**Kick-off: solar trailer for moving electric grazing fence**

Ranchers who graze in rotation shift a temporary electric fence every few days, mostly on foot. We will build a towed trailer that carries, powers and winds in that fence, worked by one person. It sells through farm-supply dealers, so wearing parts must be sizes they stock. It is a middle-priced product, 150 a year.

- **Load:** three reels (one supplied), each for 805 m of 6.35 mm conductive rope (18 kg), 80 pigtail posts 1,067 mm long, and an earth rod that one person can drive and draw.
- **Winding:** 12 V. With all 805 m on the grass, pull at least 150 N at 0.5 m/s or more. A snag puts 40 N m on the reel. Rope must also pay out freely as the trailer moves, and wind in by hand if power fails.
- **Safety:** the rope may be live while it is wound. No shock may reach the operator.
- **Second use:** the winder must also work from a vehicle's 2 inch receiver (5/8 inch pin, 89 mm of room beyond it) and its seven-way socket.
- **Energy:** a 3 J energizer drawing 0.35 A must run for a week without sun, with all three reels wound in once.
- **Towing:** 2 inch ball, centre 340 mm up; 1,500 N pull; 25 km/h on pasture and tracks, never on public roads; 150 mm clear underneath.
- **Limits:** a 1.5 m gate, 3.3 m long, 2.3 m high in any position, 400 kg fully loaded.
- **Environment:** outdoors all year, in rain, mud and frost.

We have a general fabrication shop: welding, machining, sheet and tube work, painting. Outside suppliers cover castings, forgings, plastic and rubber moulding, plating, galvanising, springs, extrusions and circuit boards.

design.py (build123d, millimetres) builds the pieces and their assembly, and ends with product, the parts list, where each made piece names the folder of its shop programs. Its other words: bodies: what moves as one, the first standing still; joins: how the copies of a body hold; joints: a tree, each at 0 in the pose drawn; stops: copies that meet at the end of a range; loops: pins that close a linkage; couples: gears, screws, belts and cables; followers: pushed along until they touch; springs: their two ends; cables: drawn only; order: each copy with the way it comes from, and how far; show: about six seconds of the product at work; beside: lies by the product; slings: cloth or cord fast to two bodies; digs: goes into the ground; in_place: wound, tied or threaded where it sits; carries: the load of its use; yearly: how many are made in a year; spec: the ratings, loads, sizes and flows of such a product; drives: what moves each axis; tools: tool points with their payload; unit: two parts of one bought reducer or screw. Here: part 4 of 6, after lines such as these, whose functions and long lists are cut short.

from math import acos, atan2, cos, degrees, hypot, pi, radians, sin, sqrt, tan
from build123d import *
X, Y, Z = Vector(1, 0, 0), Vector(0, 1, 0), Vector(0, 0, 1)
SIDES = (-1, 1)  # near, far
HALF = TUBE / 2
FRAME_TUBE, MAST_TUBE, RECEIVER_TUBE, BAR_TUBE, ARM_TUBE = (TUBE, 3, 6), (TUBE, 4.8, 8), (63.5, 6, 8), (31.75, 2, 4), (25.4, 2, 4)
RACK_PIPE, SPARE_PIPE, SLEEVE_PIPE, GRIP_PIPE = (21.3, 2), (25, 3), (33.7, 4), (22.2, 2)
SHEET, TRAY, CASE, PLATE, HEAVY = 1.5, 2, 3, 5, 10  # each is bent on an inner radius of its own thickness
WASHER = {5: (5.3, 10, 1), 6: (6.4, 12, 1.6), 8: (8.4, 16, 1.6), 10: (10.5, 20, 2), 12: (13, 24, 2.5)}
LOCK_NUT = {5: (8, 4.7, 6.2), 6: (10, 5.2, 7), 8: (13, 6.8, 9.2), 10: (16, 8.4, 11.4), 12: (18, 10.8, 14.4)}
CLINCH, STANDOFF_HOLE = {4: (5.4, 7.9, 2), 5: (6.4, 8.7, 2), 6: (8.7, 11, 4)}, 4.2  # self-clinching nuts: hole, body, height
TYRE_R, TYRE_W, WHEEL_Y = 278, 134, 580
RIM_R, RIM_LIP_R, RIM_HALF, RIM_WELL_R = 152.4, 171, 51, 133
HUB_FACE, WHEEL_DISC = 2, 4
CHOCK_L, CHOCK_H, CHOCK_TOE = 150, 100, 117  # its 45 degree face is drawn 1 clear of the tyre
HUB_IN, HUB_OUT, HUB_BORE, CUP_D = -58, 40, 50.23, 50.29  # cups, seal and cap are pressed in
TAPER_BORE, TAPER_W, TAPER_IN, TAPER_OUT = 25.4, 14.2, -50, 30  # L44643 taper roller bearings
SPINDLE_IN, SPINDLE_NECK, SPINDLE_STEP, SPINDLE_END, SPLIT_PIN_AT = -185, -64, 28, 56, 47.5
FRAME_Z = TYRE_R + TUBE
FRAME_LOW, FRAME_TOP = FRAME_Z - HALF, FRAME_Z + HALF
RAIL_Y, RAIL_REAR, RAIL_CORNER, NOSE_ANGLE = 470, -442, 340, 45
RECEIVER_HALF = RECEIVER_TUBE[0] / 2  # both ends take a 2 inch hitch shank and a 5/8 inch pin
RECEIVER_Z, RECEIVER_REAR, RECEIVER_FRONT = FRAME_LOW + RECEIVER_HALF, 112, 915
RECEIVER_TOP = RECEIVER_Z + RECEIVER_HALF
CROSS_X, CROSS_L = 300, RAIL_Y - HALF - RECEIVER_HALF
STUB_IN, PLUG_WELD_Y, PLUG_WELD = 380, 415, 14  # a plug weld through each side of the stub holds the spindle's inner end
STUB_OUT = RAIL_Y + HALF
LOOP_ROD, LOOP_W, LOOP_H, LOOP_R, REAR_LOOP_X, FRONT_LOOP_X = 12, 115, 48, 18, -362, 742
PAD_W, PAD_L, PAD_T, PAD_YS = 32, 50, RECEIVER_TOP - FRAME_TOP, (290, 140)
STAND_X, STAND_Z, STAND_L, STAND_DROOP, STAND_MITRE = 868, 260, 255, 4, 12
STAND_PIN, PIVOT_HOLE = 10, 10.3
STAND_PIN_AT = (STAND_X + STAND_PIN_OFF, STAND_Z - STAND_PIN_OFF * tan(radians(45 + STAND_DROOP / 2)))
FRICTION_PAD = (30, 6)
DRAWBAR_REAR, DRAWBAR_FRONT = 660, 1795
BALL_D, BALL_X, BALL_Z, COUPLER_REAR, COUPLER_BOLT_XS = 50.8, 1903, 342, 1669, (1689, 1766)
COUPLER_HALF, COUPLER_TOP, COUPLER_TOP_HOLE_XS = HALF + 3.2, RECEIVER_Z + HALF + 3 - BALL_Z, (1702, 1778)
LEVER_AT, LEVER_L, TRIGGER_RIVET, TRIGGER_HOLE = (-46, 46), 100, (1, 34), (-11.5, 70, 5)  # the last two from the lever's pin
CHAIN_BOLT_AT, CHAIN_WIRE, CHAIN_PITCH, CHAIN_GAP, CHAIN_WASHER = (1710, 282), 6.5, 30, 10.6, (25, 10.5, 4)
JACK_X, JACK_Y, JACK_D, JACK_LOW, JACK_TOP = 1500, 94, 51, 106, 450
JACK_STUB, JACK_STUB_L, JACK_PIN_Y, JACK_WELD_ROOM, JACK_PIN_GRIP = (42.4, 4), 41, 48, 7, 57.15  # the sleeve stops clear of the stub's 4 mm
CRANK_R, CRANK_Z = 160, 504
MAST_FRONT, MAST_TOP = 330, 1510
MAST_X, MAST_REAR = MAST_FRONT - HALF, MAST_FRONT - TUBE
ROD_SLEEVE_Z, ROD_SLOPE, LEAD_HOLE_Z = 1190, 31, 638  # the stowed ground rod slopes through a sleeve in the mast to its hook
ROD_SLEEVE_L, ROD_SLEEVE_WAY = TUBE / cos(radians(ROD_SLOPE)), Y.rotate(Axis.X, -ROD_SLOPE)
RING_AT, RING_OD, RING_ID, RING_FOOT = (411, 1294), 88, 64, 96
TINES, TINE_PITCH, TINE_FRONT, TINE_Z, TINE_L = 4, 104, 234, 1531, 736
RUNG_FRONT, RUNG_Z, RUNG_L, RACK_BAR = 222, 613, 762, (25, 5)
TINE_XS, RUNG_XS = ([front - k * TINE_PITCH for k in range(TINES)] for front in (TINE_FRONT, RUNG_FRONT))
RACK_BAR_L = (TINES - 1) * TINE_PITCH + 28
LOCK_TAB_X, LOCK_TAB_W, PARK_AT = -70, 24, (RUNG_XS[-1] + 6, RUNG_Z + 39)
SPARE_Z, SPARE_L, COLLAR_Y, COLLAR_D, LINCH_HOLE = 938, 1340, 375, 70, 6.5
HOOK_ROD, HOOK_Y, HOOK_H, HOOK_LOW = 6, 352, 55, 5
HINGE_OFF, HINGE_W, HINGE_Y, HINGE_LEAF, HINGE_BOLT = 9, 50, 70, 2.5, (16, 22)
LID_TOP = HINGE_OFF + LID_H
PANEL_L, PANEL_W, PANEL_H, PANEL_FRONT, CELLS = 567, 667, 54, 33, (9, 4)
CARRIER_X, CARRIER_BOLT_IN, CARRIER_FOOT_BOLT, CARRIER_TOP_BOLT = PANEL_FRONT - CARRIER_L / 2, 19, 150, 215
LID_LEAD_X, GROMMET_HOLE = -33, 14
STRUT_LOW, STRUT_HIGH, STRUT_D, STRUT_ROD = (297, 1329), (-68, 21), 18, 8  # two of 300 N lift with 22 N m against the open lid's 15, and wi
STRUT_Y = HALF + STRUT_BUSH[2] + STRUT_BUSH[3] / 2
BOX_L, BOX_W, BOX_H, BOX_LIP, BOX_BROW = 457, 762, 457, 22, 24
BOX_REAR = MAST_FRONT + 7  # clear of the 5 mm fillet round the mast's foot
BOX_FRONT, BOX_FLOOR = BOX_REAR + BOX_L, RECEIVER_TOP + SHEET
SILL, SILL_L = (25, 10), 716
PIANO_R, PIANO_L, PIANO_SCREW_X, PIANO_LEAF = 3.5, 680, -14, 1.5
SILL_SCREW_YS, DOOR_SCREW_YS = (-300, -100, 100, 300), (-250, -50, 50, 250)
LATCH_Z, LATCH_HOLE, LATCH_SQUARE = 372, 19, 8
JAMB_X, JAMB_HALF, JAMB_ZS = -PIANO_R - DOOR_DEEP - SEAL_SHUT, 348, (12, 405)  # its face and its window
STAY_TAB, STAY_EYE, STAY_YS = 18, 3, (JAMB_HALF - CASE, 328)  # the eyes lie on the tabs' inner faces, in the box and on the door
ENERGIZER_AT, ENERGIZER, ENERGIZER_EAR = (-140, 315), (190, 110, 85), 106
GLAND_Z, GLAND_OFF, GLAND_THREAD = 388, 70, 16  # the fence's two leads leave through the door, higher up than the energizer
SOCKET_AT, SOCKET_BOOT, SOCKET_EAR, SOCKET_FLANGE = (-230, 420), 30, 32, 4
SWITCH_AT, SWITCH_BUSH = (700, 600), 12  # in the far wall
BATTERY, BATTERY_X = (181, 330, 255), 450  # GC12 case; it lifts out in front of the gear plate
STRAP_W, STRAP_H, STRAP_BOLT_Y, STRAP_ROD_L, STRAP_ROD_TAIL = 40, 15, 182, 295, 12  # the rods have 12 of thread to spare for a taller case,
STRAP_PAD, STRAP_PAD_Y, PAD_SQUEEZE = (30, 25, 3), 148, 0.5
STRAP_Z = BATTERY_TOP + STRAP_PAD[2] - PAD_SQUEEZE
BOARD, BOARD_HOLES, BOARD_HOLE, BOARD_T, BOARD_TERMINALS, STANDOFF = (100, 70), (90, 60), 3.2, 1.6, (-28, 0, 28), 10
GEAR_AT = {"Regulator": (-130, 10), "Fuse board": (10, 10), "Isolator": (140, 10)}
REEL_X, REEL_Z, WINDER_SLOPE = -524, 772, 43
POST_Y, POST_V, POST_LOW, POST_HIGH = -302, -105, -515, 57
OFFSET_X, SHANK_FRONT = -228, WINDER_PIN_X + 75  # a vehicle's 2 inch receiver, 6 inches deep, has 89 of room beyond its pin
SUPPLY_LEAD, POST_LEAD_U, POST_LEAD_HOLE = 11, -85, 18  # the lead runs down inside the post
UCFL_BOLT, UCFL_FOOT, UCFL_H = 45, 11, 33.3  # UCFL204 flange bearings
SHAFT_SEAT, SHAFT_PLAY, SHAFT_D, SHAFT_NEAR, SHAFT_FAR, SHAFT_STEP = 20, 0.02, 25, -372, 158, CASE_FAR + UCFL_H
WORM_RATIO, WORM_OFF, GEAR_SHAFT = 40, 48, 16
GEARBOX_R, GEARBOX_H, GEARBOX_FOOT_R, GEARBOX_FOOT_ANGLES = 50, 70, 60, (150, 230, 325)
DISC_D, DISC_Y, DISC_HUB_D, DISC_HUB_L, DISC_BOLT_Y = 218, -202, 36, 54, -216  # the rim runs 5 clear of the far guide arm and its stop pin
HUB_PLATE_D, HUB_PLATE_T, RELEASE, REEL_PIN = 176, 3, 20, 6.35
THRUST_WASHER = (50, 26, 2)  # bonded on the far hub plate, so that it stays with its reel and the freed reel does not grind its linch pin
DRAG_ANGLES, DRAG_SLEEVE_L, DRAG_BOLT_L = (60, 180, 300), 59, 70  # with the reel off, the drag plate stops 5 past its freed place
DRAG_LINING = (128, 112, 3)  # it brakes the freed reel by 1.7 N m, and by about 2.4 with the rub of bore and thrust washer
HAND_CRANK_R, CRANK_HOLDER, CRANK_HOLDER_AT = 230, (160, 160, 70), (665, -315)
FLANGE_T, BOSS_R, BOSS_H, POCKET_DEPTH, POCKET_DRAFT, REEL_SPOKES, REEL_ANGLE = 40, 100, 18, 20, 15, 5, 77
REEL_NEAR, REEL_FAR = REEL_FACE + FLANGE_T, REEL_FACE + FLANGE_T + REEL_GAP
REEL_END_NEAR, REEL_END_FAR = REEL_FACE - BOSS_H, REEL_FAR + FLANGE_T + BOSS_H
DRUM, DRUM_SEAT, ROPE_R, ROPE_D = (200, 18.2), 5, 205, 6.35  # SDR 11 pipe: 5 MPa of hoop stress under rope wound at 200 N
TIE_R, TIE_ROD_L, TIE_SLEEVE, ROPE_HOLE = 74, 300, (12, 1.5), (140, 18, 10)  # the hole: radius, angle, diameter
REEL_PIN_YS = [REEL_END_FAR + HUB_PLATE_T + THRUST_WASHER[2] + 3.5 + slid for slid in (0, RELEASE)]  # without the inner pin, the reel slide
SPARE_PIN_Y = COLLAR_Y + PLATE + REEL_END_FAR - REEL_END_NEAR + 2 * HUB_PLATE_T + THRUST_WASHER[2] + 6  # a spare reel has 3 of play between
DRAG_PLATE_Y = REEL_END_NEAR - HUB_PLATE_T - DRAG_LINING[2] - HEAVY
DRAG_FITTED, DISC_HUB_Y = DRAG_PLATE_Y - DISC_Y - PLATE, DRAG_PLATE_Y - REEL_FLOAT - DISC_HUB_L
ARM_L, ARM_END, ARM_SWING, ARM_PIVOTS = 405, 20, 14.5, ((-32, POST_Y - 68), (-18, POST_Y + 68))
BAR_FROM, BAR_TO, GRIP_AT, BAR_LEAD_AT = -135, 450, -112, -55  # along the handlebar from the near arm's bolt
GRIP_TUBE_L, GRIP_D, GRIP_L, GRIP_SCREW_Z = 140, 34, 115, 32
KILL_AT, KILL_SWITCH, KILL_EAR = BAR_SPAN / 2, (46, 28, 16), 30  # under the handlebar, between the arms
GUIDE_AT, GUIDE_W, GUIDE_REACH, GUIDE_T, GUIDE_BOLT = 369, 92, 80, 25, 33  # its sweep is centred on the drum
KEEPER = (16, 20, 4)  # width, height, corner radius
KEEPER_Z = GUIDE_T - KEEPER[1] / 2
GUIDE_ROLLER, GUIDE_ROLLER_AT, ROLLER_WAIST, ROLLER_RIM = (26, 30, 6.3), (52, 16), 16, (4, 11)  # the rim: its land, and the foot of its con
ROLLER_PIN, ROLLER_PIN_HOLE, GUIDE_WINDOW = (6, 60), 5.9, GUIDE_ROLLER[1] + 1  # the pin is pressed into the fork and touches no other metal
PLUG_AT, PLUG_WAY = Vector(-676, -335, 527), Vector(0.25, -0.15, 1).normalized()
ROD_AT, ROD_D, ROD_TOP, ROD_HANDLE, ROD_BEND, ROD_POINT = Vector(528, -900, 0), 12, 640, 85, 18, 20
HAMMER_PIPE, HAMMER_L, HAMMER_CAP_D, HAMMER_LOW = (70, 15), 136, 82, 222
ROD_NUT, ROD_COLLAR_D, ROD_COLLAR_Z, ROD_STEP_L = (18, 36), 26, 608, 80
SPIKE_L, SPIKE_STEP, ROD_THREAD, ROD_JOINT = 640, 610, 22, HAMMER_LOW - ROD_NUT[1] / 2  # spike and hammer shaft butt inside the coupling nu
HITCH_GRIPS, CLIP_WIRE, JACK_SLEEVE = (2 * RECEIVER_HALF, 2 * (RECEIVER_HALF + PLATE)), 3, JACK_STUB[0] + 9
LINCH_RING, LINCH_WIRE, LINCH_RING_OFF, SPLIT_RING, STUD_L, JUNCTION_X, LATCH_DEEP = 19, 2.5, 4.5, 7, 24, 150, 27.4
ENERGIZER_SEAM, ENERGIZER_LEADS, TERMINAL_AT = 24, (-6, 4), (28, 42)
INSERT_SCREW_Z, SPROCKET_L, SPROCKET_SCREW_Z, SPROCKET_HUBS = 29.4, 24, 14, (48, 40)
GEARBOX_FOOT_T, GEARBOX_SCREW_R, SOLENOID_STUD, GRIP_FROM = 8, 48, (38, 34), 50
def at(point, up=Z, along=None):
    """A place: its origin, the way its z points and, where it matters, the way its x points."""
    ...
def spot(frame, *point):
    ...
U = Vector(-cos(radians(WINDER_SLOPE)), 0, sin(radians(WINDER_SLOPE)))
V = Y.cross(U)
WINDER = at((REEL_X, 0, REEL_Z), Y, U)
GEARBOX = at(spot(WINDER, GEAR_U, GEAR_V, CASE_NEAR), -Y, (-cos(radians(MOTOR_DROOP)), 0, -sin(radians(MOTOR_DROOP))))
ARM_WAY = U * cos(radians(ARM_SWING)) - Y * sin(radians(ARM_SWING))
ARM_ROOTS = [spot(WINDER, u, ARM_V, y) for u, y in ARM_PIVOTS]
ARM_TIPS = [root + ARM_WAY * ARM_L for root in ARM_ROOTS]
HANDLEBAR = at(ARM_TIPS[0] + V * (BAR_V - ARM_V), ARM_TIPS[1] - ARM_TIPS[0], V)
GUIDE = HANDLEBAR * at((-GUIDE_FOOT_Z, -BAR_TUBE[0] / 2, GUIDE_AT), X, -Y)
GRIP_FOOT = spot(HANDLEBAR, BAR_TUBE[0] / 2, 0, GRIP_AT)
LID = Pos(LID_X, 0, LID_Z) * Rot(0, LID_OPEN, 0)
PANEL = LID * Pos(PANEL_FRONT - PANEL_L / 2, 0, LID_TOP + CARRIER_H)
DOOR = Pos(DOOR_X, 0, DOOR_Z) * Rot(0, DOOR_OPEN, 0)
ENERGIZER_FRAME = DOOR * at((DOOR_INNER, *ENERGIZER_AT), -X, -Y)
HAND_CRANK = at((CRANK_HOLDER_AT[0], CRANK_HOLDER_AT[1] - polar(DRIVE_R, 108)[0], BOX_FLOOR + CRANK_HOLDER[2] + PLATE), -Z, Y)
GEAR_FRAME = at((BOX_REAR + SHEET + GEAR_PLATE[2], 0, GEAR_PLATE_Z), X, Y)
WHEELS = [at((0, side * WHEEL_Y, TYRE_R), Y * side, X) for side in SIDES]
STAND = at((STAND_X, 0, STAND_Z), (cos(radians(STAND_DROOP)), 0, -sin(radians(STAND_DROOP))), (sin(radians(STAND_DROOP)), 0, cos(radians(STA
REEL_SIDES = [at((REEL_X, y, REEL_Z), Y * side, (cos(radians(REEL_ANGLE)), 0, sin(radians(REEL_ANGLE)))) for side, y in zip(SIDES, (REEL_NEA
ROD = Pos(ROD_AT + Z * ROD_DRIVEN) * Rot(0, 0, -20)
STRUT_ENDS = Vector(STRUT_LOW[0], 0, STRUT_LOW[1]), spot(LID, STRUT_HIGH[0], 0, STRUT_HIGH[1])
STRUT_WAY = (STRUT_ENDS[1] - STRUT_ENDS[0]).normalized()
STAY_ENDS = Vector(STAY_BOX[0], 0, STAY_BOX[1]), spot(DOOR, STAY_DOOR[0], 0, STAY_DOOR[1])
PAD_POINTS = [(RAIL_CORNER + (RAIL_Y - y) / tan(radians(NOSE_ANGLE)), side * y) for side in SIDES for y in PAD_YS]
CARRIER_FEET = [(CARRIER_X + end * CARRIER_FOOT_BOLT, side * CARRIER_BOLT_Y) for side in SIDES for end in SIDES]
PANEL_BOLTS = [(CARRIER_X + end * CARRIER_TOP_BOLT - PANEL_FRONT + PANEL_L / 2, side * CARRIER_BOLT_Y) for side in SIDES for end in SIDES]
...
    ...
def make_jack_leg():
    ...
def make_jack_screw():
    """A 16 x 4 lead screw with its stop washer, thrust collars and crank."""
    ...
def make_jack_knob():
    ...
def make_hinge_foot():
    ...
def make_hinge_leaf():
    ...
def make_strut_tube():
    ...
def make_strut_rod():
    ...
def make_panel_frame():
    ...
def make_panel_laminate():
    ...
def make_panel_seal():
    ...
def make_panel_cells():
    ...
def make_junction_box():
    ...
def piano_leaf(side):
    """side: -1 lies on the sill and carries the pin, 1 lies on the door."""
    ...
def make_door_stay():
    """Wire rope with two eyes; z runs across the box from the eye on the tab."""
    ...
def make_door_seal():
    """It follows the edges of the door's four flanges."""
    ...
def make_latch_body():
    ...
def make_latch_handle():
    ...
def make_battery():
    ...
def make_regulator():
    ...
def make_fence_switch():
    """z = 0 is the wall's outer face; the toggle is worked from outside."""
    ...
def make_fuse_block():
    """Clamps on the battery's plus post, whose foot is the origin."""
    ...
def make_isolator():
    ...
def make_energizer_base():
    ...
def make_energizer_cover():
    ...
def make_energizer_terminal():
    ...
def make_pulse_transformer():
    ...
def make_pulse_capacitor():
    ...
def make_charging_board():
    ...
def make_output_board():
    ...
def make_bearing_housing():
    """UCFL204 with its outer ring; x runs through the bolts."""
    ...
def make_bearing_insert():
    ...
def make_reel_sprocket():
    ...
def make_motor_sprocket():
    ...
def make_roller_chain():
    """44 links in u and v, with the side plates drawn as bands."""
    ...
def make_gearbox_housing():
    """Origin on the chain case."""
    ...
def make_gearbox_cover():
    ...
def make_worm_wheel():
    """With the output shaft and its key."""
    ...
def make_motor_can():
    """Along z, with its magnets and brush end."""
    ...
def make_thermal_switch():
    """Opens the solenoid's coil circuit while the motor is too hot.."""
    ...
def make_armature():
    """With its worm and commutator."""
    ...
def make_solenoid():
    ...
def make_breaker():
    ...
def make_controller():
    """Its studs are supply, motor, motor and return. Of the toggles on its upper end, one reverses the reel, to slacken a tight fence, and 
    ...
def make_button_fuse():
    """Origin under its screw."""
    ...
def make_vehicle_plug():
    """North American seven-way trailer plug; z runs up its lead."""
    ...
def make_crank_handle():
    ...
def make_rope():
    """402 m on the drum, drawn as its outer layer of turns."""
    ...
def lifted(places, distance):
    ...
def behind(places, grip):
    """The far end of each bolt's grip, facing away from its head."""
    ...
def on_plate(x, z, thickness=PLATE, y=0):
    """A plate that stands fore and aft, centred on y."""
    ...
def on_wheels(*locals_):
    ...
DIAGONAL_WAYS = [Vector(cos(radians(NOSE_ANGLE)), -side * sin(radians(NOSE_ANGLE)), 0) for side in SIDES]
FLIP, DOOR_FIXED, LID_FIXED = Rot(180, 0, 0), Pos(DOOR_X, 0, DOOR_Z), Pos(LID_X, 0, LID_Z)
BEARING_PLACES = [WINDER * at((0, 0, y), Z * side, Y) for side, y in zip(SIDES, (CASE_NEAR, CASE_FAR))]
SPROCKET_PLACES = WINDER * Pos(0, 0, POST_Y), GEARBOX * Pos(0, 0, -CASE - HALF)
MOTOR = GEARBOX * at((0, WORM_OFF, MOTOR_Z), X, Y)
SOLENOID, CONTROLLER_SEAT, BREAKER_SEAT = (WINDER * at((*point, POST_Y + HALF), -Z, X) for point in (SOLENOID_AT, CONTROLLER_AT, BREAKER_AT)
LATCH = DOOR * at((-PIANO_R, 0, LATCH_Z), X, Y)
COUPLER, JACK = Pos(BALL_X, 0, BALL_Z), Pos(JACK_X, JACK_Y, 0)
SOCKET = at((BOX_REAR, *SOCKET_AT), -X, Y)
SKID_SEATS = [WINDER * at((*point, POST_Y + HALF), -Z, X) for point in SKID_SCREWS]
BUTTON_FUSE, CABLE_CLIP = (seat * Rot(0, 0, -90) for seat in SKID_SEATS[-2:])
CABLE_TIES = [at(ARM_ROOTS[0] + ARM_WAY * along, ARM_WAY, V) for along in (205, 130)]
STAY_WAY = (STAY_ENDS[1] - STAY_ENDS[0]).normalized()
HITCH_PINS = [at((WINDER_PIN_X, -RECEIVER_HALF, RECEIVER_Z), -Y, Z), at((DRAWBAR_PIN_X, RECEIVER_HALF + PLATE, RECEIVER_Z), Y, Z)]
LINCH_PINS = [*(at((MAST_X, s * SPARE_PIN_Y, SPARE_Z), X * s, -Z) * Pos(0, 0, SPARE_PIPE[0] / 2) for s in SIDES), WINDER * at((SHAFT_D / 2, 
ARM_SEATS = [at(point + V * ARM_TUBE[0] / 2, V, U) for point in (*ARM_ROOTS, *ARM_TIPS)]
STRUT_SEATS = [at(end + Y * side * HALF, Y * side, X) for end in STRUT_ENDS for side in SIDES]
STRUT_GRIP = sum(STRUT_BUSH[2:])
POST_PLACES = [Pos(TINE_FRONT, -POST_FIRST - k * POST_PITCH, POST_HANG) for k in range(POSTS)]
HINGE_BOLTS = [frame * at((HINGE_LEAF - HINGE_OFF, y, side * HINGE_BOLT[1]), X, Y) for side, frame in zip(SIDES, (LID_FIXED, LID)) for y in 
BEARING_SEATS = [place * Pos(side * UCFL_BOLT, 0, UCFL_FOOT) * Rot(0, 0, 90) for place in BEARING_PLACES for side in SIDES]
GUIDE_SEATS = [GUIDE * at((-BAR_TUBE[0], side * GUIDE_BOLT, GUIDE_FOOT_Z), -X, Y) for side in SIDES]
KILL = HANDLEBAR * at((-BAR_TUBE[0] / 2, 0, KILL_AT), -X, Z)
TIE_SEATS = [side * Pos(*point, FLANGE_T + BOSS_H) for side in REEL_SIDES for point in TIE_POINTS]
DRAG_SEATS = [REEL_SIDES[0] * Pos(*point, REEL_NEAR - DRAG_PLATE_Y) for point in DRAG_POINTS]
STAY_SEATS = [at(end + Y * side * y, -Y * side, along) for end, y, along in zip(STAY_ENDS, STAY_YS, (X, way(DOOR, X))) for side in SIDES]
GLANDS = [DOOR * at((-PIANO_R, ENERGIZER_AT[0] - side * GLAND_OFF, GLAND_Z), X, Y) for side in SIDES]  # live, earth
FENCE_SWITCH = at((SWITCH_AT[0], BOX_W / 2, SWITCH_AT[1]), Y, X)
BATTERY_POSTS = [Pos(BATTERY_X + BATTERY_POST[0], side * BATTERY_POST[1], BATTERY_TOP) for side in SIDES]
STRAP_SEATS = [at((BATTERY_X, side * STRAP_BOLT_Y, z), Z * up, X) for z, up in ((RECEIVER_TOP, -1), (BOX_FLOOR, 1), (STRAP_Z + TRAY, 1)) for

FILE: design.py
CHAIN_SEAT = at((CHAIN_BOLT_AT[0], -HEAVY / 2 - CHAIN_WIRE - 0.1, CHAIN_BOLT_AT[1]), -Y, X)
ROD_HANDLE_POINT = ROD * at((ROD_HANDLE - 30, 0, ROD_TOP), (0, 0.5, 1), (0, 1, -0.5))
LIVE_CLIP = at((1900, 660, 8), (-0.6, -0.8, 0), (0.8, -0.6, 0))

PLACES = {
    "Receiver": [at((RECEIVER_REAR, 0, RECEIVER_Z), X, Z)],
    "Cross tube": [at((CROSS_X, s * RECEIVER_HALF, FRAME_Z), Y * s, Z) for s in SIDES],
    "Diagonal": [at((RAIL_CORNER, s * RAIL_Y, FRAME_Z), d, d.cross(Z) * -s) for s, d in zip(SIDES, DIAGONAL_WAYS)],
    "Side rail": [at((RAIL_REAR, s * RAIL_Y, FRAME_Z), X, Y * s) for s in SIDES],
    "Stub tube": [at((0, s * STUB_IN, TYRE_R), Y * s, X) for s in SIDES],
    "Stub plate": [on_plate(0, TYRE_R, y=s * (STUB_OUT + PLATE / 2)) for s in SIDES],
    "Spindle": WHEELS,
    "Tie loop": [*(Pos(REAR_LOOP_X, s * RAIL_Y, FRAME_LOW) for s in SIDES), Pos(FRONT_LOOP_X, 0, FRAME_LOW)],
    "Box pad": [at(Vector(x, y, FRAME_TOP + PAD_T / 2) - (d := DIAGONAL_WAYS[y > 0]) * PAD_L / 2, d, Z.cross(d)) for x, y in PAD_POINTS],
    "Stand cheek": [on_plate(STAND_X, STAND_Z, y=s * (RECEIVER_HALF + PLATE / 2)) for s in SIDES],
    "Mast": [Pos(MAST_X, 0, RECEIVER_TOP)],
    "Foot gusset": [at((CROSS_X - s * PLATE / 2, s * HALF, FRAME_TOP), X * s, Y * s) for s in SIDES],
    "Mast bush": [at((STRUT_LOW[0], -HALF, STRUT_LOW[1]), Y)],
    "Rod sleeve": [at((MAST_X, 0, ROD_SLEEVE_Z), ROD_SLEEVE_WAY, X.cross(ROD_SLEEVE_WAY))],
    "Lifting ring": [on_plate(*RING_AT, HEAVY)],
    "Head plate": [LID_FIXED],
    "Top spine": [on_plate(MAST_REAR, TINE_Z, HEAVY)],
    "Low spine": [on_plate(MAST_REAR, RUNG_Z, HEAVY)],
    "Tine": [at((x, -TINE_L / 2, TINE_Z), Y) for x in TINE_XS],
    "Rung": [at((x, -RUNG_L / 2, RUNG_Z), Y) for x in RUNG_XS],
    "Rack bar": [at(((RUNG_XS[0] + RUNG_XS[-1] - RACK_BAR_L) / 2, s * (RUNG_L + RACK_BAR[1]) / 2, RUNG_Z), X, Z) for s in SIDES],
    "Spare bar": [at((MAST_X, -SPARE_L / 2, SPARE_Z), Y, X)],
    "Spare sleeve": [at((MAST_X, s * HALF, SPARE_Z), Y * s) for s in SIDES],
    "Spare collar": [at((MAST_X, s * COLLAR_Y, SPARE_Z), Y * s) for s in SIDES],
    "Spare gusset": [at((MAST_X - s * PLATE / 2, s * HALF, SPARE_Z - SLEEVE_PIPE[0] / 2), X * s, Y * s) for s in SIDES],
    "Rod hook": [Pos(MAST_X, HOOK_Y, SPARE_Z)],
    "Tube plug": [*(at((RAIL_REAR, s * RAIL_Y, FRAME_Z), -X, Z) for s in SIDES), *(at((0, s * STUB_IN, TYRE_R), -Y * s, X) for s in SIDES),
                  WINDER * at((POST_HIGH, POST_V, POST_Y), X, Y), at((OFFSET_X - HALF, 0, RECEIVER_Z), -X, Z)],
    "Spare plug": [at((MAST_X, s * SPARE_L / 2, SPARE_Z), Y * s) for s in SIDES],
    "Mast cap": [Pos(MAST_X, 0, MAST_TOP)],
    "Mast grommet": [at((MAST_FRONT, 0, LEAD_HOLE_Z), X)],
    # wheels
    "Hub": WHEELS,
    "Bearing cone": on_wheels(Pos(0, 0, TAPER_IN), Pos(0, 0, TAPER_OUT) * FLIP),
    "Bearing cup": on_wheels(Pos(0, 0, TAPER_IN), Pos(0, 0, TAPER_OUT) * FLIP),
    "Grease seal": lifted(WHEELS, HUB_IN),
    "Spindle washer": lifted(WHEELS, TAPER_OUT),
    "Castle nut": lifted(WHEELS, TAPER_OUT + 3),
    "Split pin": on_wheels(at((17, 0, SPLIT_PIN_AT), X)),
    "Grease cap": lifted(WHEELS, HUB_OUT),
    "Cap plug": lifted(WHEELS, HUB_OUT + 42),
    "Wheel rim": WHEELS,
    "Tyre": WHEELS,
    "Tyre valve": on_wheels(Rot(0, 0, 62) * at((RIM_WELL_R + 8.2, 0, 27), (-10, 0, 16.4))),
    "Lug nut": on_wheels(*(Pos(*point, HUB_FACE + WHEEL_DISC) for point in STUD_POINTS)),
    "Wheel chock": [Pos(CHOCK_TOE, s * WHEEL_Y, 0) for s in SIDES],
    # stand, drawbar, coupler and jack
    "Stand leg": [STAND],
    "Stand bush": [at((STAND_X, -HALF, STAND_Z), Y)],
    "Stand foot": [STAND * Pos(0, 0, STAND_L - PLATE)],
    "Stand spacer": [at((STAND_X, s * HALF, STAND_Z), Y * s) for s in SIDES],
    "Stand bolt": (bolts := [at((STAND_X, -RECEIVER_HALF - PLATE, STAND_Z), -Y, X)]),
    "Stand nut": behind(bolts, 2 * (RECEIVER_HALF + PLATE)),
    "Stand pin": [at((STAND_PIN_AT[0], -RECEIVER_HALF - PLATE, STAND_PIN_AT[1]), -Y, (0.35, 0, -1))],
    "Drawbar": [at((DRAWBAR_REAR, 0, RECEIVER_Z), X, Z)],
    "Coupler bush": [at((x, -HALF, RECEIVER_Z), Y) for x in COUPLER_BOLT_XS],
    "Chain plate": [on_plate(*CHAIN_BOLT_AT, HEAVY)],
    "Jack stub": [at((JACK_X, HALF, RECEIVER_Z), Y, Z)],
    **{name: [place] for name, place in zip(("Winder pin", "Drawbar pin"), HITCH_PINS)},
    "Jack pin": [Pos(JACK_X, JACK_PIN_Y, RECEIVER_Z + JACK_SLEEVE / 2)],
    "Hairpin clip": [pin * at((0, 0, -grip - CLIP_WIRE / 2 - 0.1), X * s, Y) for pin, grip, s in zip(HITCH_PINS, HITCH_GRIPS, (1, -1))],
    "Linch pin": LINCH_PINS,
    "Linch ring": LINCH_PINS,
    "Coupler": [COUPLER],
    "Coupler lever": [COUPLER * Pos(LEVER_AT[0], 0, LEVER_AT[1])],
    "Coupler bolt": (bolts := [at((x, -COUPLER_HALF, RECEIVER_Z), -Y, X) for x in COUPLER_BOLT_XS]),
    "Coupler nut": behind(bolts, 2 * COUPLER_HALF),
    "Near chain": [Pos(CHAIN_BOLT_AT[0], 0, CHAIN_BOLT_AT[1])],
    "Far chain": [Pos(CHAIN_BOLT_AT[0], 0, CHAIN_BOLT_AT[1])],
    "Chain washer": [CHAIN_SEAT, *behind([CHAIN_SEAT], HEAVY + 2 * CHAIN_WIRE + 0.2)],
    "Chain bolt": (bolts := lifted([CHAIN_SEAT], CHAIN_WASHER[2])),
    "Chain nut": behind(bolts, HEAVY + 2 * (CHAIN_WIRE + CHAIN_WASHER[2]) + 0.2),
    "Jack tube": [JACK],
    "Jack leg": [JACK],
    "Jack screw": [JACK],
    "Jack knob": [JACK * Pos(-CRANK_R, 0, CRANK_Z - 50)],
    # box
    "Box floor": [Pos(BOX_REAR, 0, RECEIVER_TOP)],
    "Box shell": [Pos(BOX_REAR, 0, BOX_FLOOR)],
    "Box top": [Pos(BOX_REAR, 0, RECEIVER_TOP + BOX_H)],
    "Door sill": [at((BOX_FRONT - SILL[0] / 2, SILL_L / 2, BOX_FLOOR + SILL[1] / 2), -Y, X)],
    "Door jamb": [DOOR_FIXED * at((JAMB_X - TRAY, 0, 0), X, Y)],
    "Door seal": [DOOR_FIXED * at((JAMB_X, 0, 0), X, Y)],
    "Stay tab": lifted(STAY_SEATS, -CASE),
    "Battery tray": [Pos(BATTERY_X, 0, BOX_FLOOR)],
    "Gear plate": [GEAR_FRAME],
    "Crank holder": [Pos(*CRANK_HOLDER_AT, BOX_FLOOR)],
    "Box washer": (seats := [Pos(*point, BOX_FLOOR) for point in PAD_POINTS]),
    "Box bolt": lifted(seats, WASHER[8][2]),
    "Battery": [Pos(BATTERY_X, 0, BOX_FLOOR + SHEET)],
    "Battery strap": [Pos(BATTERY_X, 0, STRAP_Z)],
    "Strap pad": [Pos(BATTERY_X, s * STRAP_PAD_Y, STRAP_Z) for s in SIDES],
    "Fuse block": BATTERY_POSTS[1:],
    "Strap bolt": lifted(STRAP_SEATS[:2], STRAP_ROD_TAIL),
    "Strap washer": STRAP_SEATS[:2] + STRAP_SEATS[4:],
    "Strap nut": lifted(STRAP_SEATS[:2] + STRAP_SEATS[4:], WASHER[6][2]),
    "Floor nut": STRAP_SEATS[2:4],
    **{unit: [GEAR_FRAME * Pos(*GEAR_AT[unit], STANDOFF * (unit == "Fuse board"))] for unit in GEAR_AT},
    "Gear screw": [GEAR_FRAME * Pos(*point, 3) for point in GEAR_SCREWS],
    "Gear nut": [GEAR_FRAME * Pos(*point, -TRAY) * FLIP for point in GEAR_SCREWS],
    "Board post": (seats := [GEAR_FRAME * Pos(*point, -TRAY) for point in BOARD_POSTS]),
    "Board screw": lifted(seats, TRAY + STANDOFF + BOARD_T),
    "Winder socket": [SOCKET],
    "Socket screw": (bolts := [SOCKET * Pos(s * SOCKET_EAR, 0, SOCKET_FLANGE) for s in SIDES]),
    "Socket nut": behind(bolts, SOCKET_FLANGE + SHEET),
    "Fence switch": [FENCE_SWITCH],
    "Switch nut": [FENCE_SWITCH],
    "Box grommet": [at((BOX_REAR + SHEET, 0, LEAD_HOLE_Z), X)],
    "Crank arm": [HAND_CRANK],
    "Crank handle": (seats := [HAND_CRANK * Pos(HAND_CRANK_R, 0, 0) * FLIP]),
    "Handle nut": behind(seats, PLATE),
    # door
    "Door": [DOOR],
    "Sill leaf": [DOOR_FIXED],
    "Door leaf": [DOOR],
    "Sill screw": [DOOR_FIXED * Pos(PIANO_SCREW_X, y, PIANO_LEAF - PIANO_R) for y in SILL_SCREW_YS],
    "Door screw": (bolts := [DOOR * at((PIANO_SCREW_X, y, PIANO_R - PIANO_LEAF), -Z, Y) for y in DOOR_SCREW_YS])
                  + (outer := [ENERGIZER_FRAME * at((s * ENERGIZER_EAR, 0, -SHEET), -Z, Y) for s in SIDES]),
    "Door nut": behind(bolts, PIANO_LEAF + SHEET) + behind(outer, SHEET + 3),
    "Door stay": [at(STAY_ENDS[0] + Y * s * STAY_YS[0], -Y * s, STAY_WAY) for s in SIDES],
    "Stay screw": lifted(STAY_SEATS, STAY_EYE),
    "Stay nut": behind(STAY_SEATS, CASE),
    "Lead gland": GLANDS,
    "Gland nut": behind(GLANDS, SHEET),
    "Latch body": [LATCH],
    "Latch handle": [LATCH],
    "Latch nut": behind([LATCH], SHEET),
    "Latch cam": (seats := behind([LATCH], LATCH_DEEP + 0.2)),
    "Cam screw": lifted(seats, CASE),
    **{part: [ENERGIZER_FRAME] for part in ("Energizer base", "Energizer cover", "Pulse transformer", "Pulse capacitor", "Charging board", "Output board")},
    "Earth terminal": [ENERGIZER_FRAME * at((TERMINAL_AT[0], ENERGIZER[1] / 2, TERMINAL_AT[1]), Y)],
    "Live terminal": [ENERGIZER_FRAME * at((-TERMINAL_AT[0], ENERGIZER[1] / 2, TERMINAL_AT[1]), Y)],
    # lid and panel
    "Lid": [LID],
    "Strut bracket": [LID * Pos(STRUT_HIGH[0], 0, STRUT_HIGH[1])],
    "Lid rib": [LID * Pos(0, 0, LID_TOP)],
    "Hinge doubler": [LID],
    "Lid pin": [at((PARK_AT[0], -HEAVY / 2, PARK_AT[1]), -Y, -X)],
    "Hinge foot": [LID_FIXED * Pos(0, s * HINGE_Y, 0) for s in SIDES],
    "Hinge leaf": [LID * Pos(0, s * HINGE_Y, 0) for s in SIDES],
    "Hinge bolt": HINGE_BOLTS,
    "Hinge nut": behind(HINGE_BOLTS[:4], HINGE_LEAF + PLATE) + behind(HINGE_BOLTS[4:], HINGE_LEAF + TRAY + CASE),
    "Panel carrier": [LID * Pos(CARRIER_X, s * PANEL_W / 2, LID_TOP) * Rot(0, 0, 90 + 90 * s) for s in SIDES],
    "Carrier nut": [LID * Pos(*point, LID_TOP + TRAY) for point in CARRIER_FEET],
    "Carrier bolt": [LID * Pos(*point, LID_TOP - TRAY) * FLIP for point in CARRIER_FEET],
    "Panel bolt": [PANEL * Pos(*point, -TRAY) * FLIP for point in PANEL_BOLTS],
    **{part: [PANEL] for part in ("Panel frame", "Panel seal", "Panel laminate", "Panel cells", "Junction box")},
    "Lid grommet": [LID * Pos(LID_LEAD_X, 0, LID_TOP + CASE)],
    "Strut tube": [at(STRUT_ENDS[0] + Y * s * STRUT_Y, STRUT_WAY, Y.cross(STRUT_WAY)) for s in SIDES],
    "Strut rod": [at(STRUT_ENDS[1] + Y * s * STRUT_Y, STRUT_WAY, Y.cross(STRUT_WAY)) for s in SIDES],
    "Strut bush": STRUT_SEATS,
    "Strut washer": lifted(STRUT_SEATS, STRUT_GRIP),
    "Mast bolt": lifted(STRUT_SEATS[:1], STRUT_GRIP + WASHER[8][2]),
    "Strut bolt": lifted(STRUT_SEATS[2:], STRUT_GRIP + WASHER[8][2]),
    "Strut nut": lifted(STRUT_SEATS[1:2], STRUT_GRIP + WASHER[8][2]) + behind(STRUT_SEATS[2:], CASE),
    # winder
    "Winder shank": [at((OFFSET_X - HALF, 0, RECEIVER_Z), X, Z)],
    "Offset tube": [at((OFFSET_X, -HALF, RECEIVER_Z), -Y, Z)],
    "Post gusset": [on_plate(OFFSET_X, RECEIVER_Z, y=POST_Y + HALF + PLATE / 2)],
    "Winder post": [WINDER * at((POST_LOW, POST_V, POST_Y), X, Y)],
    "Post cap": [WINDER * at((POST_LOW, POST_V, POST_Y), -X, Y)],
    "Post grommet": [WINDER * at((POST_LEAD_U, POST_V - HALF, POST_Y), -Y)],
    "Near plate": [WINDER * Pos(0, 0, POST_Y - HALF)],
    "Far plate": [WINDER * Pos(0, 0, POST_Y + HALF)],
    "Skid": [WINDER * Pos(0, 0, POST_Y + HALF)],
    "Pivot bracket": [at(spot(WINDER, 0, POST_V - HALF, POST_Y), -V, U)],
    "Stop pin": [at(spot(WINDER, u, POST_V - HALF - HEAVY, y), V) for u, y in STOP_POINTS],
    "Case cover": [WINDER * Pos(0, 0, POST_Y)],
    "Cover screw": (bolts := [WINDER * at((u, v + SHEET, z + POST_Y + HALF), Y) for (u, v, z), *_ in COVER_NUT_HOLES]),
    "Cover nut": behind(bolts, SHEET + CASE),
    "Bearing housing": BEARING_PLACES,
    "Bearing insert": (inserts := [place * Rot(0, 0, 90) for place in BEARING_PLACES]),
    "Bearing washer": BEARING_SEATS,
    "Bearing bolt": lifted(BEARING_SEATS, WASHER[10][2]),
    "Bearing nut": behind(BEARING_SEATS, UCFL_FOOT + CASE),
    "Insert screw": [place * at((SEAT_R + 6, 0, INSERT_SCREW_Z), X) for place in inserts],
    "Reel shaft": [WINDER],
    "Parallel key": [WINDER],
    "Reel sprocket": [SPROCKET_PLACES[0]],
    "Motor sprocket": [SPROCKET_PLACES[1]],
    "Sprocket screw": [place * at((bore / 2 + 12, 0, SPROCKET_SCREW_Z), X) for place, bore in zip(SPROCKET_PLACES, (2 * SEAT_R, GEAR_SHAFT))],
    "Roller chain": [SPROCKET_PLACES[0]],
    "Gearbox housing": [GEARBOX],
    "Gearbox cover": [GEARBOX * Pos(0, 0, GEARBOX_H)],
    "Gearbox screw": [GEARBOX * Pos(*point, GEARBOX_H + 3) for point in GEARBOX_SCREWS],
    "Worm wheel": [GEARBOX],
    "Motor can": [MOTOR],
    "Armature": [MOTOR],
    "Thermal switch": [MOTOR],
    "Motor bolt": (bolts := [GEARBOX * Pos(*point, GEARBOX_FOOT_T) for point in GEARBOX_FEET]),
    "Motor nut": behind(bolts, GEARBOX_FOOT_T + 2 * CASE),
    "Nut plate": [WINDER * Pos(0, 0, POST_Y - HALF)],
    "Solenoid": [SOLENOID],
    "Controller": [CONTROLLER_SEAT],
    "Breaker": [BREAKER_SEAT],
    "Button fuse": [BUTTON_FUSE],
    "Cable clip": [CABLE_CLIP],
    "Skid screw": lifted(SKID_SEATS, 2),
    "Skid nut": behind(SKID_SEATS, CASE),
    "Vehicle plug": [at(PLUG_AT, PLUG_WAY, Y.cross(PLUG_WAY))],
    "Disc hub": [WINDER * at((0, 0, DISC_HUB_Y), Z, DISC_BOLT_WAY)],
    "Drive disc": [REEL_SIDES[0] * Pos(0, 0, REEL_NEAR - DISC_Y - PLATE)],
    "Drive pin": [*(REEL_SIDES[0] * Pos(*point, REEL_NEAR - DISC_Y) * FLIP for point in DISC_PINS), *(HAND_CRANK * Pos(*point, 0) for point in DISC_PINS)],
    "Disc bolt": (bolts := [WINDER * at(Z * DISC_BOLT_Y + DISC_BOLT_WAY * DISC_HUB_D / 2, DISC_BOLT_WAY, LOCK_WAY)]),
    "Disc nut": behind(bolts, DISC_HUB_D),
    "Reel flange": REEL_SIDES,
    "Reel drum": [at((REEL_X, REEL_NEAR - DRUM_SEAT, REEL_Z), Y)],
    "Rope": [at((REEL_X, REEL_NEAR, REEL_Z), Y)],
    "Tie rod": lifted(TIE_SEATS[:REEL_SPOKES], (TIE_ROD_L - REEL_END_FAR + REEL_END_NEAR) / 2),
    "Tie sleeve": behind(TIE_SEATS[:REEL_SPOKES], 0),
    "Hub plate": lifted(REEL_SIDES, FLANGE_T + BOSS_H),
    "Tie nut": lifted(TIE_SEATS, HUB_PLATE_T),
    "Thrust washer": [WINDER * Pos(0, 0, REEL_END_FAR + HUB_PLATE_T)],
    "Reel pin": [WINDER * at((SHAFT_D / 2, 0, REEL_PIN_YS[0]), X, Y)],
    "Drag spring": DRAG_SEATS,
    "Drag sleeve": DRAG_SEATS,
    "Drag washer": lifted(DRAG_SEATS, DRAG_SLEEVE_L),
    "Drag bolt": lifted(DRAG_SEATS, DRAG_SLEEVE_L + WASHER[8][2]),
    "Drag plate": (seats := [REEL_SIDES[0] * Pos(0, 0, REEL_NEAR - DRAG_PLATE_Y - HEAVY)]),
    "Drag lining": behind(seats, 0),
    # level-wind guide
    "Guide arm": [at(root, ARM_WAY, V) for root in ARM_ROOTS],
    "Arm plug": [at(point + ARM_WAY * end * ARM_END, ARM_WAY * end, V) for k in (0, 1) for point, end in ((ARM_ROOTS[k], -1), (ARM_TIPS[k], 1))],
    "Arm bush": behind([ARM_SEATS[k] for k in (0, 2, 1, 3)], 0),
    "Cable tie": CABLE_TIES,
    "Wear plate": [at(root - V * (ARM_TUBE[0] / 2 + FRICTION_PAD[1] * (side < 0)), -V * side, U) for root, side in zip(ARM_ROOTS, SIDES)],
    "Friction pad": behind(ARM_SEATS[2:], ARM_TUBE[0]),
    "Nylon washer": ARM_SEATS,
    "Pivot washer": lifted(ARM_SEATS, 2),
    "Root bolt": lifted(ARM_SEATS[:2], 4),
    "Tip bolt": lifted(ARM_SEATS[2:], 4),
    "Pivot nut": behind(ARM_SEATS[:2], ARM_TUBE[0] + FRICTION_PAD[1] + HEAVY) + behind(ARM_SEATS[2:], ARM_TUBE[0] + FRICTION_PAD[1] + BAR_TUBE[0]),
    "Handlebar": [HANDLEBAR],
    "Bar bush": behind(ARM_SEATS[2:], ARM_TUBE[0] + FRICTION_PAD[1]),
    "Bar plug": [HANDLEBAR * at((0, 0, z), Z * end, X) for z, end in ((BAR_FROM, -1), (BAR_TO, 1))],
    "Bar grommet": [HANDLEBAR * at((-BAR_TUBE[0] / 2, 0, BAR_LEAD_AT), -X)],
    "Grip tube": [at(GRIP_FOOT, Z, X)],
    "Grip": [Pos(GRIP_FOOT + Z * GRIP_FROM)],
    "Wind button": [Pos(GRIP_FOOT + Z * (GRIP_FROM + GRIP_L))],
    "Grip screw": [at(GRIP_FOOT + Vector(mouth), -X) for mouth, *_ in GRIP_TUBE_TAPS],
    "Kill switch": [KILL],
    "Kill screw": [KILL * Pos(s * KILL_EAR, 0, 3) for s in SIDES],
    "Rope guide": [GUIDE],
    "Guide keeper": [GUIDE * at((GUIDE_REACH + KEEPER[0] / 2, -GUIDE_W / 2, KEEPER_Z), Y, X)],
    "Guide sleeve": behind(GUIDE_SEATS, 0),
    "Guide washer": GUIDE_SEATS,
    "Guide bolt": lifted(GUIDE_SEATS, WASHER[6][2]),
    "Guide roller": [GUIDE * at((GUIDE_ROLLER_AT[0], -GUIDE_ROLLER[1] / 2, GUIDE_ROLLER_AT[1]), Y)],

    "Roller pin": [GUIDE * at((GUIDE_ROLLER_AT[0], -ROLLER_PIN[1] / 2, GUIDE_ROLLER_AT[1]), Y)],
    "Keeper screw": [GUIDE * at((GUIDE_REACH + KEEPER[0], s * GUIDE_BOLT, KEEPER_Z), X, Y) for s in SIDES],
    "Post loop": POST_PLACES,
    "Post rod": POST_PLACES,
    "Strain insulator": [Pos(MAST_X, -SPARE_PIN_Y - LINCH_RING_OFF, SPARE_Z - LINCH_RING - SPLIT_RING + LINCH_WIRE / 2 + 0.85)],
    "Ground spike": [ROD * at((0, 0, ROD_JOINT - SPIKE_L), Y, Z)],
    "Hammer shaft": [ROD * at((0, 0, ROD_JOINT), Y, Z)],
    "Rod nut": [ROD * Pos(0, 0, HAMMER_LOW - ROD_NUT[1])],
    "Rod collar": [ROD * Pos(0, 0, ROD_COLLAR_Z)],
    "Rod step": [ROD * Rot(0, 0, -45) * at((ROD_D / 2, 0, ROD_JOINT - SPIKE_L + SPIKE_STEP), X)],
    "Hammer body": [ROD * Pos(0, 0, HAMMER_LOW + HEAVY)],
    "Hammer cap": [ROD * Pos(0, 0, HAMMER_LOW + z) for z in (0, HEAVY + HAMMER_L)],
    "Lead clip": [ROD_HANDLE_POINT, LIVE_CLIP],
}


def copies(piece, name):
    return [place * piece for place in PLACES[name]]


if __name__ == "__main__":
    assembly = Compound(children=[
        *copies(make_receiver(), "Receiver"),  # Receiver
        *copies(make_cross_tube(), "Cross tube"),  # Cross tube
        *copies(make_diagonal(), "Diagonal"),  # Diagonal
        *copies(make_side_rail(), "Side rail"),  # Side rail
        *copies(make_stub_tube(), "Stub tube"),  # Stub tube
        *copies(make_stub_plate(), "Stub plate"),  # Stub plate
        *copies(make_spindle(), "Spindle"),  # Spindle
        *copies(make_tie_loop(), "Tie loop"),  # Tie loop
        *copies(make_box_pad(), "Box pad"),  # Box pad
        *copies(make_stand_cheek(), "Stand cheek"),  # Stand cheek
        *copies(make_mast(), "Mast"),  # Mast
        *copies(make_foot_gusset(), "Foot gusset"),  # Foot gusset
        *copies(make_mast_bush(), "Mast bush"),  # Mast bush
        *copies(make_rod_sleeve(), "Rod sleeve"),  # Rod sleeve
        *copies(make_lifting_ring(), "Lifting ring"),  # Lifting ring
        *copies(make_head_plate(), "Head plate"),  # Head plate
        *copies(make_top_spine(), "Top spine"),  # Top spine
        *copies(make_low_spine(), "Low spine"),  # Low spine
        *copies(make_tine(), "Tine"),  # Tine
        *copies(make_rung(), "Rung"),  # Rung
        *copies(make_rack_bar(), "Rack bar"),  # Rack bar
        *copies(make_spare_bar(), "Spare bar"),  # Spare bar
        *copies(make_spare_sleeve(), "Spare sleeve"),  # Spare sleeve
        *copies(make_spare_collar(), "Spare collar"),  # Spare collar
        *copies(make_spare_gusset(), "Spare gusset"),  # Spare gusset
        *copies(make_rod_hook(), "Rod hook"),  # Rod hook
        *copies(tube_plug(FRAME_TUBE), "Tube plug"),  # Tube plug
        *copies(make_spare_plug(), "Spare plug"),  # Spare plug
        *copies(tube_plug(MAST_TUBE, 16), "Mast cap"),  # Mast cap
        *copies(grommet(MAST_TUBE[1]), "Mast grommet"),  # Mast grommet
        *copies(make_hub(), "Hub"),  # Hub
        *copies(make_bearing_cone(), "Bearing cone"),  # Bearing cone
        *copies(make_bearing_cup(), "Bearing cup"),  # Bearing cup
        *copies(make_grease_seal(), "Grease seal"),  # Grease seal
        *copies(ring(37, 21, 3), "Spindle washer"),  # Spindle washer
        *copies(make_castle_nut(), "Castle nut"),  # Castle nut
        *copies(make_split_pin(), "Split pin"),  # Split pin
        *copies(make_grease_cap(), "Grease cap"),  # Grease cap
        *copies(make_cap_plug(), "Cap plug"),  # Cap plug
        *copies(make_wheel_rim(), "Wheel rim"),  # Wheel rim
        *copies(make_tyre(), "Tyre"),  # Tyre
        *copies(make_tyre_valve(), "Tyre valve"),  # Tyre valve
        *copies(make_lug_nut(), "Lug nut"),  # Lug nut
        *copies(make_wheel_chock(), "Wheel chock"),  # Wheel chock
        *copies(make_stand_leg(), "Stand leg"),  # Stand leg
        *copies(make_stand_bush(), "Stand bush"),  # Stand bush
        *copies(make_stand_foot(), "Stand foot"),  # Stand foot
        *copies(make_friction_pad(), "Stand spacer"),  # Stand spacer
        *copies(hex_bolt(10, 90), "Stand bolt"),  # Stand bolt
        *copies(lock_nut(10), "Stand nut"),  # Stand nut
        *copies(detent_pin(STAND_PIN, HITCH_GRIPS[1] + 12), "Stand pin"),  # Stand pin
        *copies(make_drawbar(), "Drawbar"),  # Drawbar
        *copies(make_coupler_bush(), "Coupler bush"),  # Coupler bush
        *copies(make_chain_plate(), "Chain plate"),  # Chain plate
        *copies(make_jack_stub(), "Jack stub"),  # Jack stub
        *copies(hitch_pin(HITCH_GRIPS[0]), "Winder pin"),  # Winder pin
        *copies(hitch_pin(HITCH_GRIPS[1]), "Drawbar pin"),  # Drawbar pin
        *copies(make_jack_pin(), "Jack pin"),  # Jack pin
        *copies(make_hairpin_clip(), "Hairpin clip"),  # Hairpin clip
        *copies(make_linch_pin(), "Linch pin"),  # Linch pin
        *copies(linch_ring(LINCH_WIRE), "Linch ring"),  # Linch ring
        *copies(make_coupler(), "Coupler"),  # Coupler
        *copies(make_coupler_lever(), "Coupler lever"),  # Coupler lever
        *copies(hex_bolt(12, 80), "Coupler bolt"),  # Coupler bolt
        *copies(lock_nut(12), "Coupler nut"),  # Coupler nut
        *copies(make_near_chain(), "Near chain"),  # Near chain
        *copies(make_far_chain(), "Far chain"),  # Far chain
        *copies(ring(*CHAIN_WASHER), "Chain washer"),  # Chain washer
        *copies(hex_bolt(10, 45), "Chain bolt"),  # Chain bolt
        *copies(lock_nut(10), "Chain nut"),  # Chain nut
        *copies(make_jack_tube(), "Jack tube"),  # Jack tube
        *copies(make_jack_leg(), "Jack leg"),  # Jack leg
        *copies(make_jack_screw(), "Jack screw"),  # Jack screw
        *copies(make_jack_knob(), "Jack knob"),  # Jack knob
        *copies(make_box_floor(), "Box floor"),  # Box floor
        *copies(make_box_shell(), "Box shell"),  # Box shell
        *copies(make_box_top(), "Box top"),  # Box top
        *copies(make_door_sill(), "Door sill"),  # Door sill
        *copies(make_door_jamb(), "Door jamb"),  # Door jamb
        *copies(make_door_seal(), "Door seal"),  # Door seal
        *copies(make_stay_tab(), "Stay tab"),  # Stay tab
        *copies(make_battery_tray(), "Battery tray"),  # Battery tray
        *copies(make_gear_plate(), "Gear plate"),  # Gear plate
        *copies(make_crank_holder(), "Crank holder"),  # Crank holder
        *copies(washer(8), "Box washer"),  # Box washer
        *copies(hex_bolt(8, 12), "Box bolt"),  # Box bolt
        *copies(make_battery(), "Battery"),  # Battery
        *copies(make_battery_strap(), "Battery strap"),  # Battery strap
        *copies(make_fuse_block(), "Fuse block"),  # Fuse block
        *copies(make_strap_pad(), "Strap pad"),  # Strap pad
        *copies(stud(6, STRAP_ROD_L), "Strap bolt"),  # Strap bolt
        *copies(washer(6), "Strap washer"),  # Strap washer
        *copies(lock_nut(6), "Strap nut"),  # Strap nut
        *copies(nut(6, *LOCK_NUT[6][:2]), "Floor nut"),  # Floor nut
        *copies(make_regulator(), "Regulator"),  # Regulator
        *copies(make_fuse_board(), "Fuse board"),  # Fuse board
        *copies(make_isolator(), "Isolator"),  # Isolator
        *copies(round_screw(4, 8), "Gear screw"),  # Gear screw
        *copies(clinch_nut(4), "Gear nut"),  # Gear nut
        *copies(ring(STANDOFF_HOLE, 3, TRAY + STANDOFF), "Board post"),  # Board post
        *copies(round_screw(3, 6), "Board screw"),  # Board screw
        *copies(make_winder_socket(), "Winder socket"),  # Winder socket
        *copies(round_screw(5, 16), "Socket screw"),  # Socket screw
        *copies(lock_nut(5), "Socket nut"),  # Socket nut
        *copies(make_fence_switch(), "Fence switch"),  # Fence switch
        *copies(nut(SWITCH_BUSH, 18, 6), "Switch nut"),  # Switch nut
        *copies(grommet(SHEET), "Box grommet"),  # Box grommet
        *copies(make_crank_arm(), "Crank arm"),  # Crank arm
        *copies(make_crank_handle(), "Crank handle"),  # Crank handle
        *copies(lock_nut(8), "Handle nut"),  # Handle nut
        *copies(make_door(), "Door"),  # Door
        *copies(piano_leaf(-1), "Sill leaf"),  # Sill leaf
        *copies(piano_leaf(1), "Door leaf"),  # Door leaf
        *copies(round_screw(5, 10), "Sill screw"),  # Sill screw
        *copies(round_screw(5, 12), "Door screw"),  # Door screw
        *copies(lock_nut(5), "Door nut"),  # Door nut
        *copies(make_door_stay(), "Door stay"),  # Door stay
        *copies(round_screw(5, 16), "Stay screw"),  # Stay screw
        *copies(lock_nut(5), "Stay nut"),  # Stay nut
        *copies(make_lead_gland(), "Lead gland"),  # Lead gland
        *copies(nut(GLAND_THREAD, 22, 5), "Gland nut"),  # Gland nut
        *copies(make_latch_body(), "Latch body"),  # Latch body
        *copies(make_latch_handle(), "Latch handle"),  # Latch handle
        *copies(nut(LATCH_HOLE, 24, 4), "Latch nut"),  # Latch nut
        *copies(make_latch_cam(), "Latch cam"),  # Latch cam
        *copies(round_screw(5, 10), "Cam screw"),  # Cam screw
        *copies(make_energizer_base(), "Energizer base"),  # Energizer base
        *copies(make_energizer_cover(), "Energizer cover"),  # Energizer cover
        *copies(make_pulse_transformer(), "Pulse transformer"),  # Pulse transformer
        *copies(make_pulse_capacitor(), "Pulse capacitor"),  # Pulse capacitor
        *copies(make_charging_board(), "Charging board"),  # Charging board
        *copies(make_output_board(), "Output board"),  # Output board
        *copies(make_energizer_terminal(), "Earth terminal"),  # Earth terminal
        *copies(make_energizer_terminal(), "Live terminal"),  # Live terminal
        *copies(make_lid(), "Lid"),  # Lid
        *copies(make_strut_bracket(), "Strut bracket"),  # Strut bracket
        *copies(make_lid_rib(), "Lid rib"),  # Lid rib
        *copies(make_hinge_doubler(), "Hinge doubler"),  # Hinge doubler
        *copies(detent_pin(STAND_PIN, HEAVY + 15), "Lid pin"),  # Lid pin
        *copies(make_hinge_foot(), "Hinge foot"),  # Hinge foot
        *copies(make_hinge_leaf(), "Hinge leaf"),  # Hinge leaf
        *copies(hex_bolt(6, 16), "Hinge bolt"),  # Hinge bolt
        *copies(lock_nut(6), "Hinge nut"),  # Hinge nut
        *copies(make_panel_carrier(), "Panel carrier"),  # Panel carrier
        *copies(clinch_nut(6), "Carrier nut"),  # Carrier nut
        *copies(hex_bolt(6, 12), "Carrier bolt"),  # Carrier bolt
        *copies(hex_bolt(6, 12), "Panel bolt"),  # Panel bolt
        *copies(make_panel_frame(), "Panel frame"),  # Panel frame
        *copies(make_panel_seal(), "Panel seal"),  # Panel seal
        *copies(make_panel_laminate(), "Panel laminate"),  # Panel laminate
        *copies(make_panel_cells(), "Panel cells"),  # Panel cells
        *copies(make_junction_box(), "Junction box"),  # Junction box
        *copies(grommet(TRAY + CASE), "Lid grommet"),  # Lid grommet
        *copies(make_strut_tube(), "Strut tube"),  # Strut tube
        *copies(make_strut_rod(), "Strut rod"),  # Strut rod
        *copies(make_strut_bush(), "Strut bush"),  # Strut bush
        *copies(washer(8), "Strut washer"),  # Strut washer
        *copies(hex_bolt(8, 100), "Mast bolt"),  # Mast bolt
        *copies(hex_bolt(8, 35), "Strut bolt"),  # Strut bolt
        *copies(lock_nut(8), "Strut nut"),  # Strut nut
        *copies(make_winder_shank(), "Winder shank"),  # Winder shank
        *copies(make_offset_tube(), "Offset tube"),  # Offset tube
        *copies(make_post_gusset(), "Post gusset"),  # Post gusset
        *copies(make_winder_post(), "Winder post"),  # Winder post
        *copies(tube_plug(FRAME_TUBE, SUPPLY_LEAD + 1), "Post cap"),  # Post cap
        *copies(grommet(FRAME_TUBE[1], POST_LEAD_HOLE), "Post grommet"),  # Post grommet
        *copies(make_near_plate(), "Near plate"),  # Near plate
        *copies(make_far_plate(), "Far plate"),  # Far plate
        *copies(make_skid(), "Skid"),  # Skid
        *copies(make_pivot_bracket(), "Pivot bracket"),  # Pivot bracket
        *copies(make_stop_pin(), "Stop pin"),  # Stop pin
        *copies(make_case_cover(), "Case cover"),  # Case cover
        *copies(round_screw(5, 8), "Cover screw"),  # Cover screw
        *copies(clinch_nut(5), "Cover nut"),  # Cover nut
        *copies(make_bearing_housing(), "Bearing housing"),  # Bearing housing
        *copies(make_bearing_insert(), "Bearing insert"),  # Bearing insert
        *copies(washer(10), "Bearing washer"),  # Bearing washer
        *copies(hex_bolt(10, 25), "Bearing bolt"),  # Bearing bolt
        *copies(make_weld_nut(), "Bearing nut"),  # Bearing nut
        *copies(stud(6, 6), "Insert screw"),  # Insert screw
        *copies(make_reel_shaft(), "Reel shaft"),  # Reel shaft
        *copies(make_parallel_key(), "Parallel key"),  # Parallel key
        *copies(make_reel_sprocket(), "Reel sprocket"),  # Reel sprocket
        *copies(make_motor_sprocket(), "Motor sprocket"),  # Motor sprocket
        *copies(stud(6, 12), "Sprocket screw"),  # Sprocket screw
        *copies(make_roller_chain(), "Roller chain"),  # Roller chain
        *copies(make_gearbox_housing(), "Gearbox housing"),  # Gearbox housing
        *copies(make_gearbox_cover(), "Gearbox cover"),  # Gearbox cover
        *copies(round_screw(4, 10), "Gearbox screw"),  # Gearbox screw
        *copies(make_worm_wheel(), "Worm wheel"),  # Worm wheel
        *copies(make_motor_can(), "Motor can"),  # Motor can
        *copies(make_armature(), "Armature"),  # Armature
        *copies(make_thermal_switch(), "Thermal switch"),  # Thermal switch
        *copies(hex_bolt(6, 20), "Motor bolt"),  # Motor bolt
        *copies(clinch_nut(6), "Motor nut"),  # Motor nut
        *copies(make_nut_plate(), "Nut plate"),  # Nut plate
        *copies(make_solenoid(), "Solenoid"),  # Solenoid
        *copies(make_controller(), "Controller"),  # Controller
        *copies(make_breaker(), "Breaker"),  # Breaker
        *copies(make_button_fuse(), "Button fuse"),  # Button fuse
        *copies(make_cable_clip(), "Cable clip"),  # Cable clip
        *copies(round_screw(5, 12), "Skid screw"),  # Skid screw
        *copies(lock_nut(5), "Skid nut"),  # Skid nut
        *copies(make_vehicle_plug(), "Vehicle plug"),  # Vehicle plug
        *copies(make_disc_hub(), "Disc hub"),  # Disc hub
        *copies(make_drive_disc(), "Drive disc"),  # Drive disc
        *copies(make_drive_pin(), "Drive pin"),  # Drive pin
        *copies(hex_bolt(8, 50), "Disc bolt"),  # Disc bolt
        *copies(lock_nut(8), "Disc nut"),  # Disc nut
        *copies(make_reel_flange(), "Reel flange"),  # Reel flange
        *copies(make_reel_drum(), "Reel drum"),  # Reel drum
        *copies(make_rope(), "Rope"),  # Rope
        *copies(stud(8, TIE_ROD_L), "Tie rod"),  # Tie rod
        *copies(make_tie_sleeve(), "Tie sleeve"),  # Tie sleeve
        *copies(make_hub_plate(), "Hub plate"),  # Hub plate
        *copies(lock_nut(8), "Tie nut"),  # Tie nut
        *copies(make_drag_spring(), "Drag spring"),  # Drag spring
        *copies(make_drag_sleeve(), "Drag sleeve"),  # Drag sleeve
        *copies(washer(8), "Drag washer"),  # Drag washer
        *copies(hex_bolt(8, DRAG_BOLT_L), "Drag bolt"),  # Drag bolt
        *copies(make_drag_plate(), "Drag plate"),  # Drag plate
        *copies(ring(*DRAG_LINING), "Drag lining"),  # Drag lining
        *copies(ring(*THRUST_WASHER), "Thrust washer"),  # Thrust washer
        *copies(detent_pin(REEL_PIN, SHAFT_D + 8), "Reel pin"),  # Reel pin
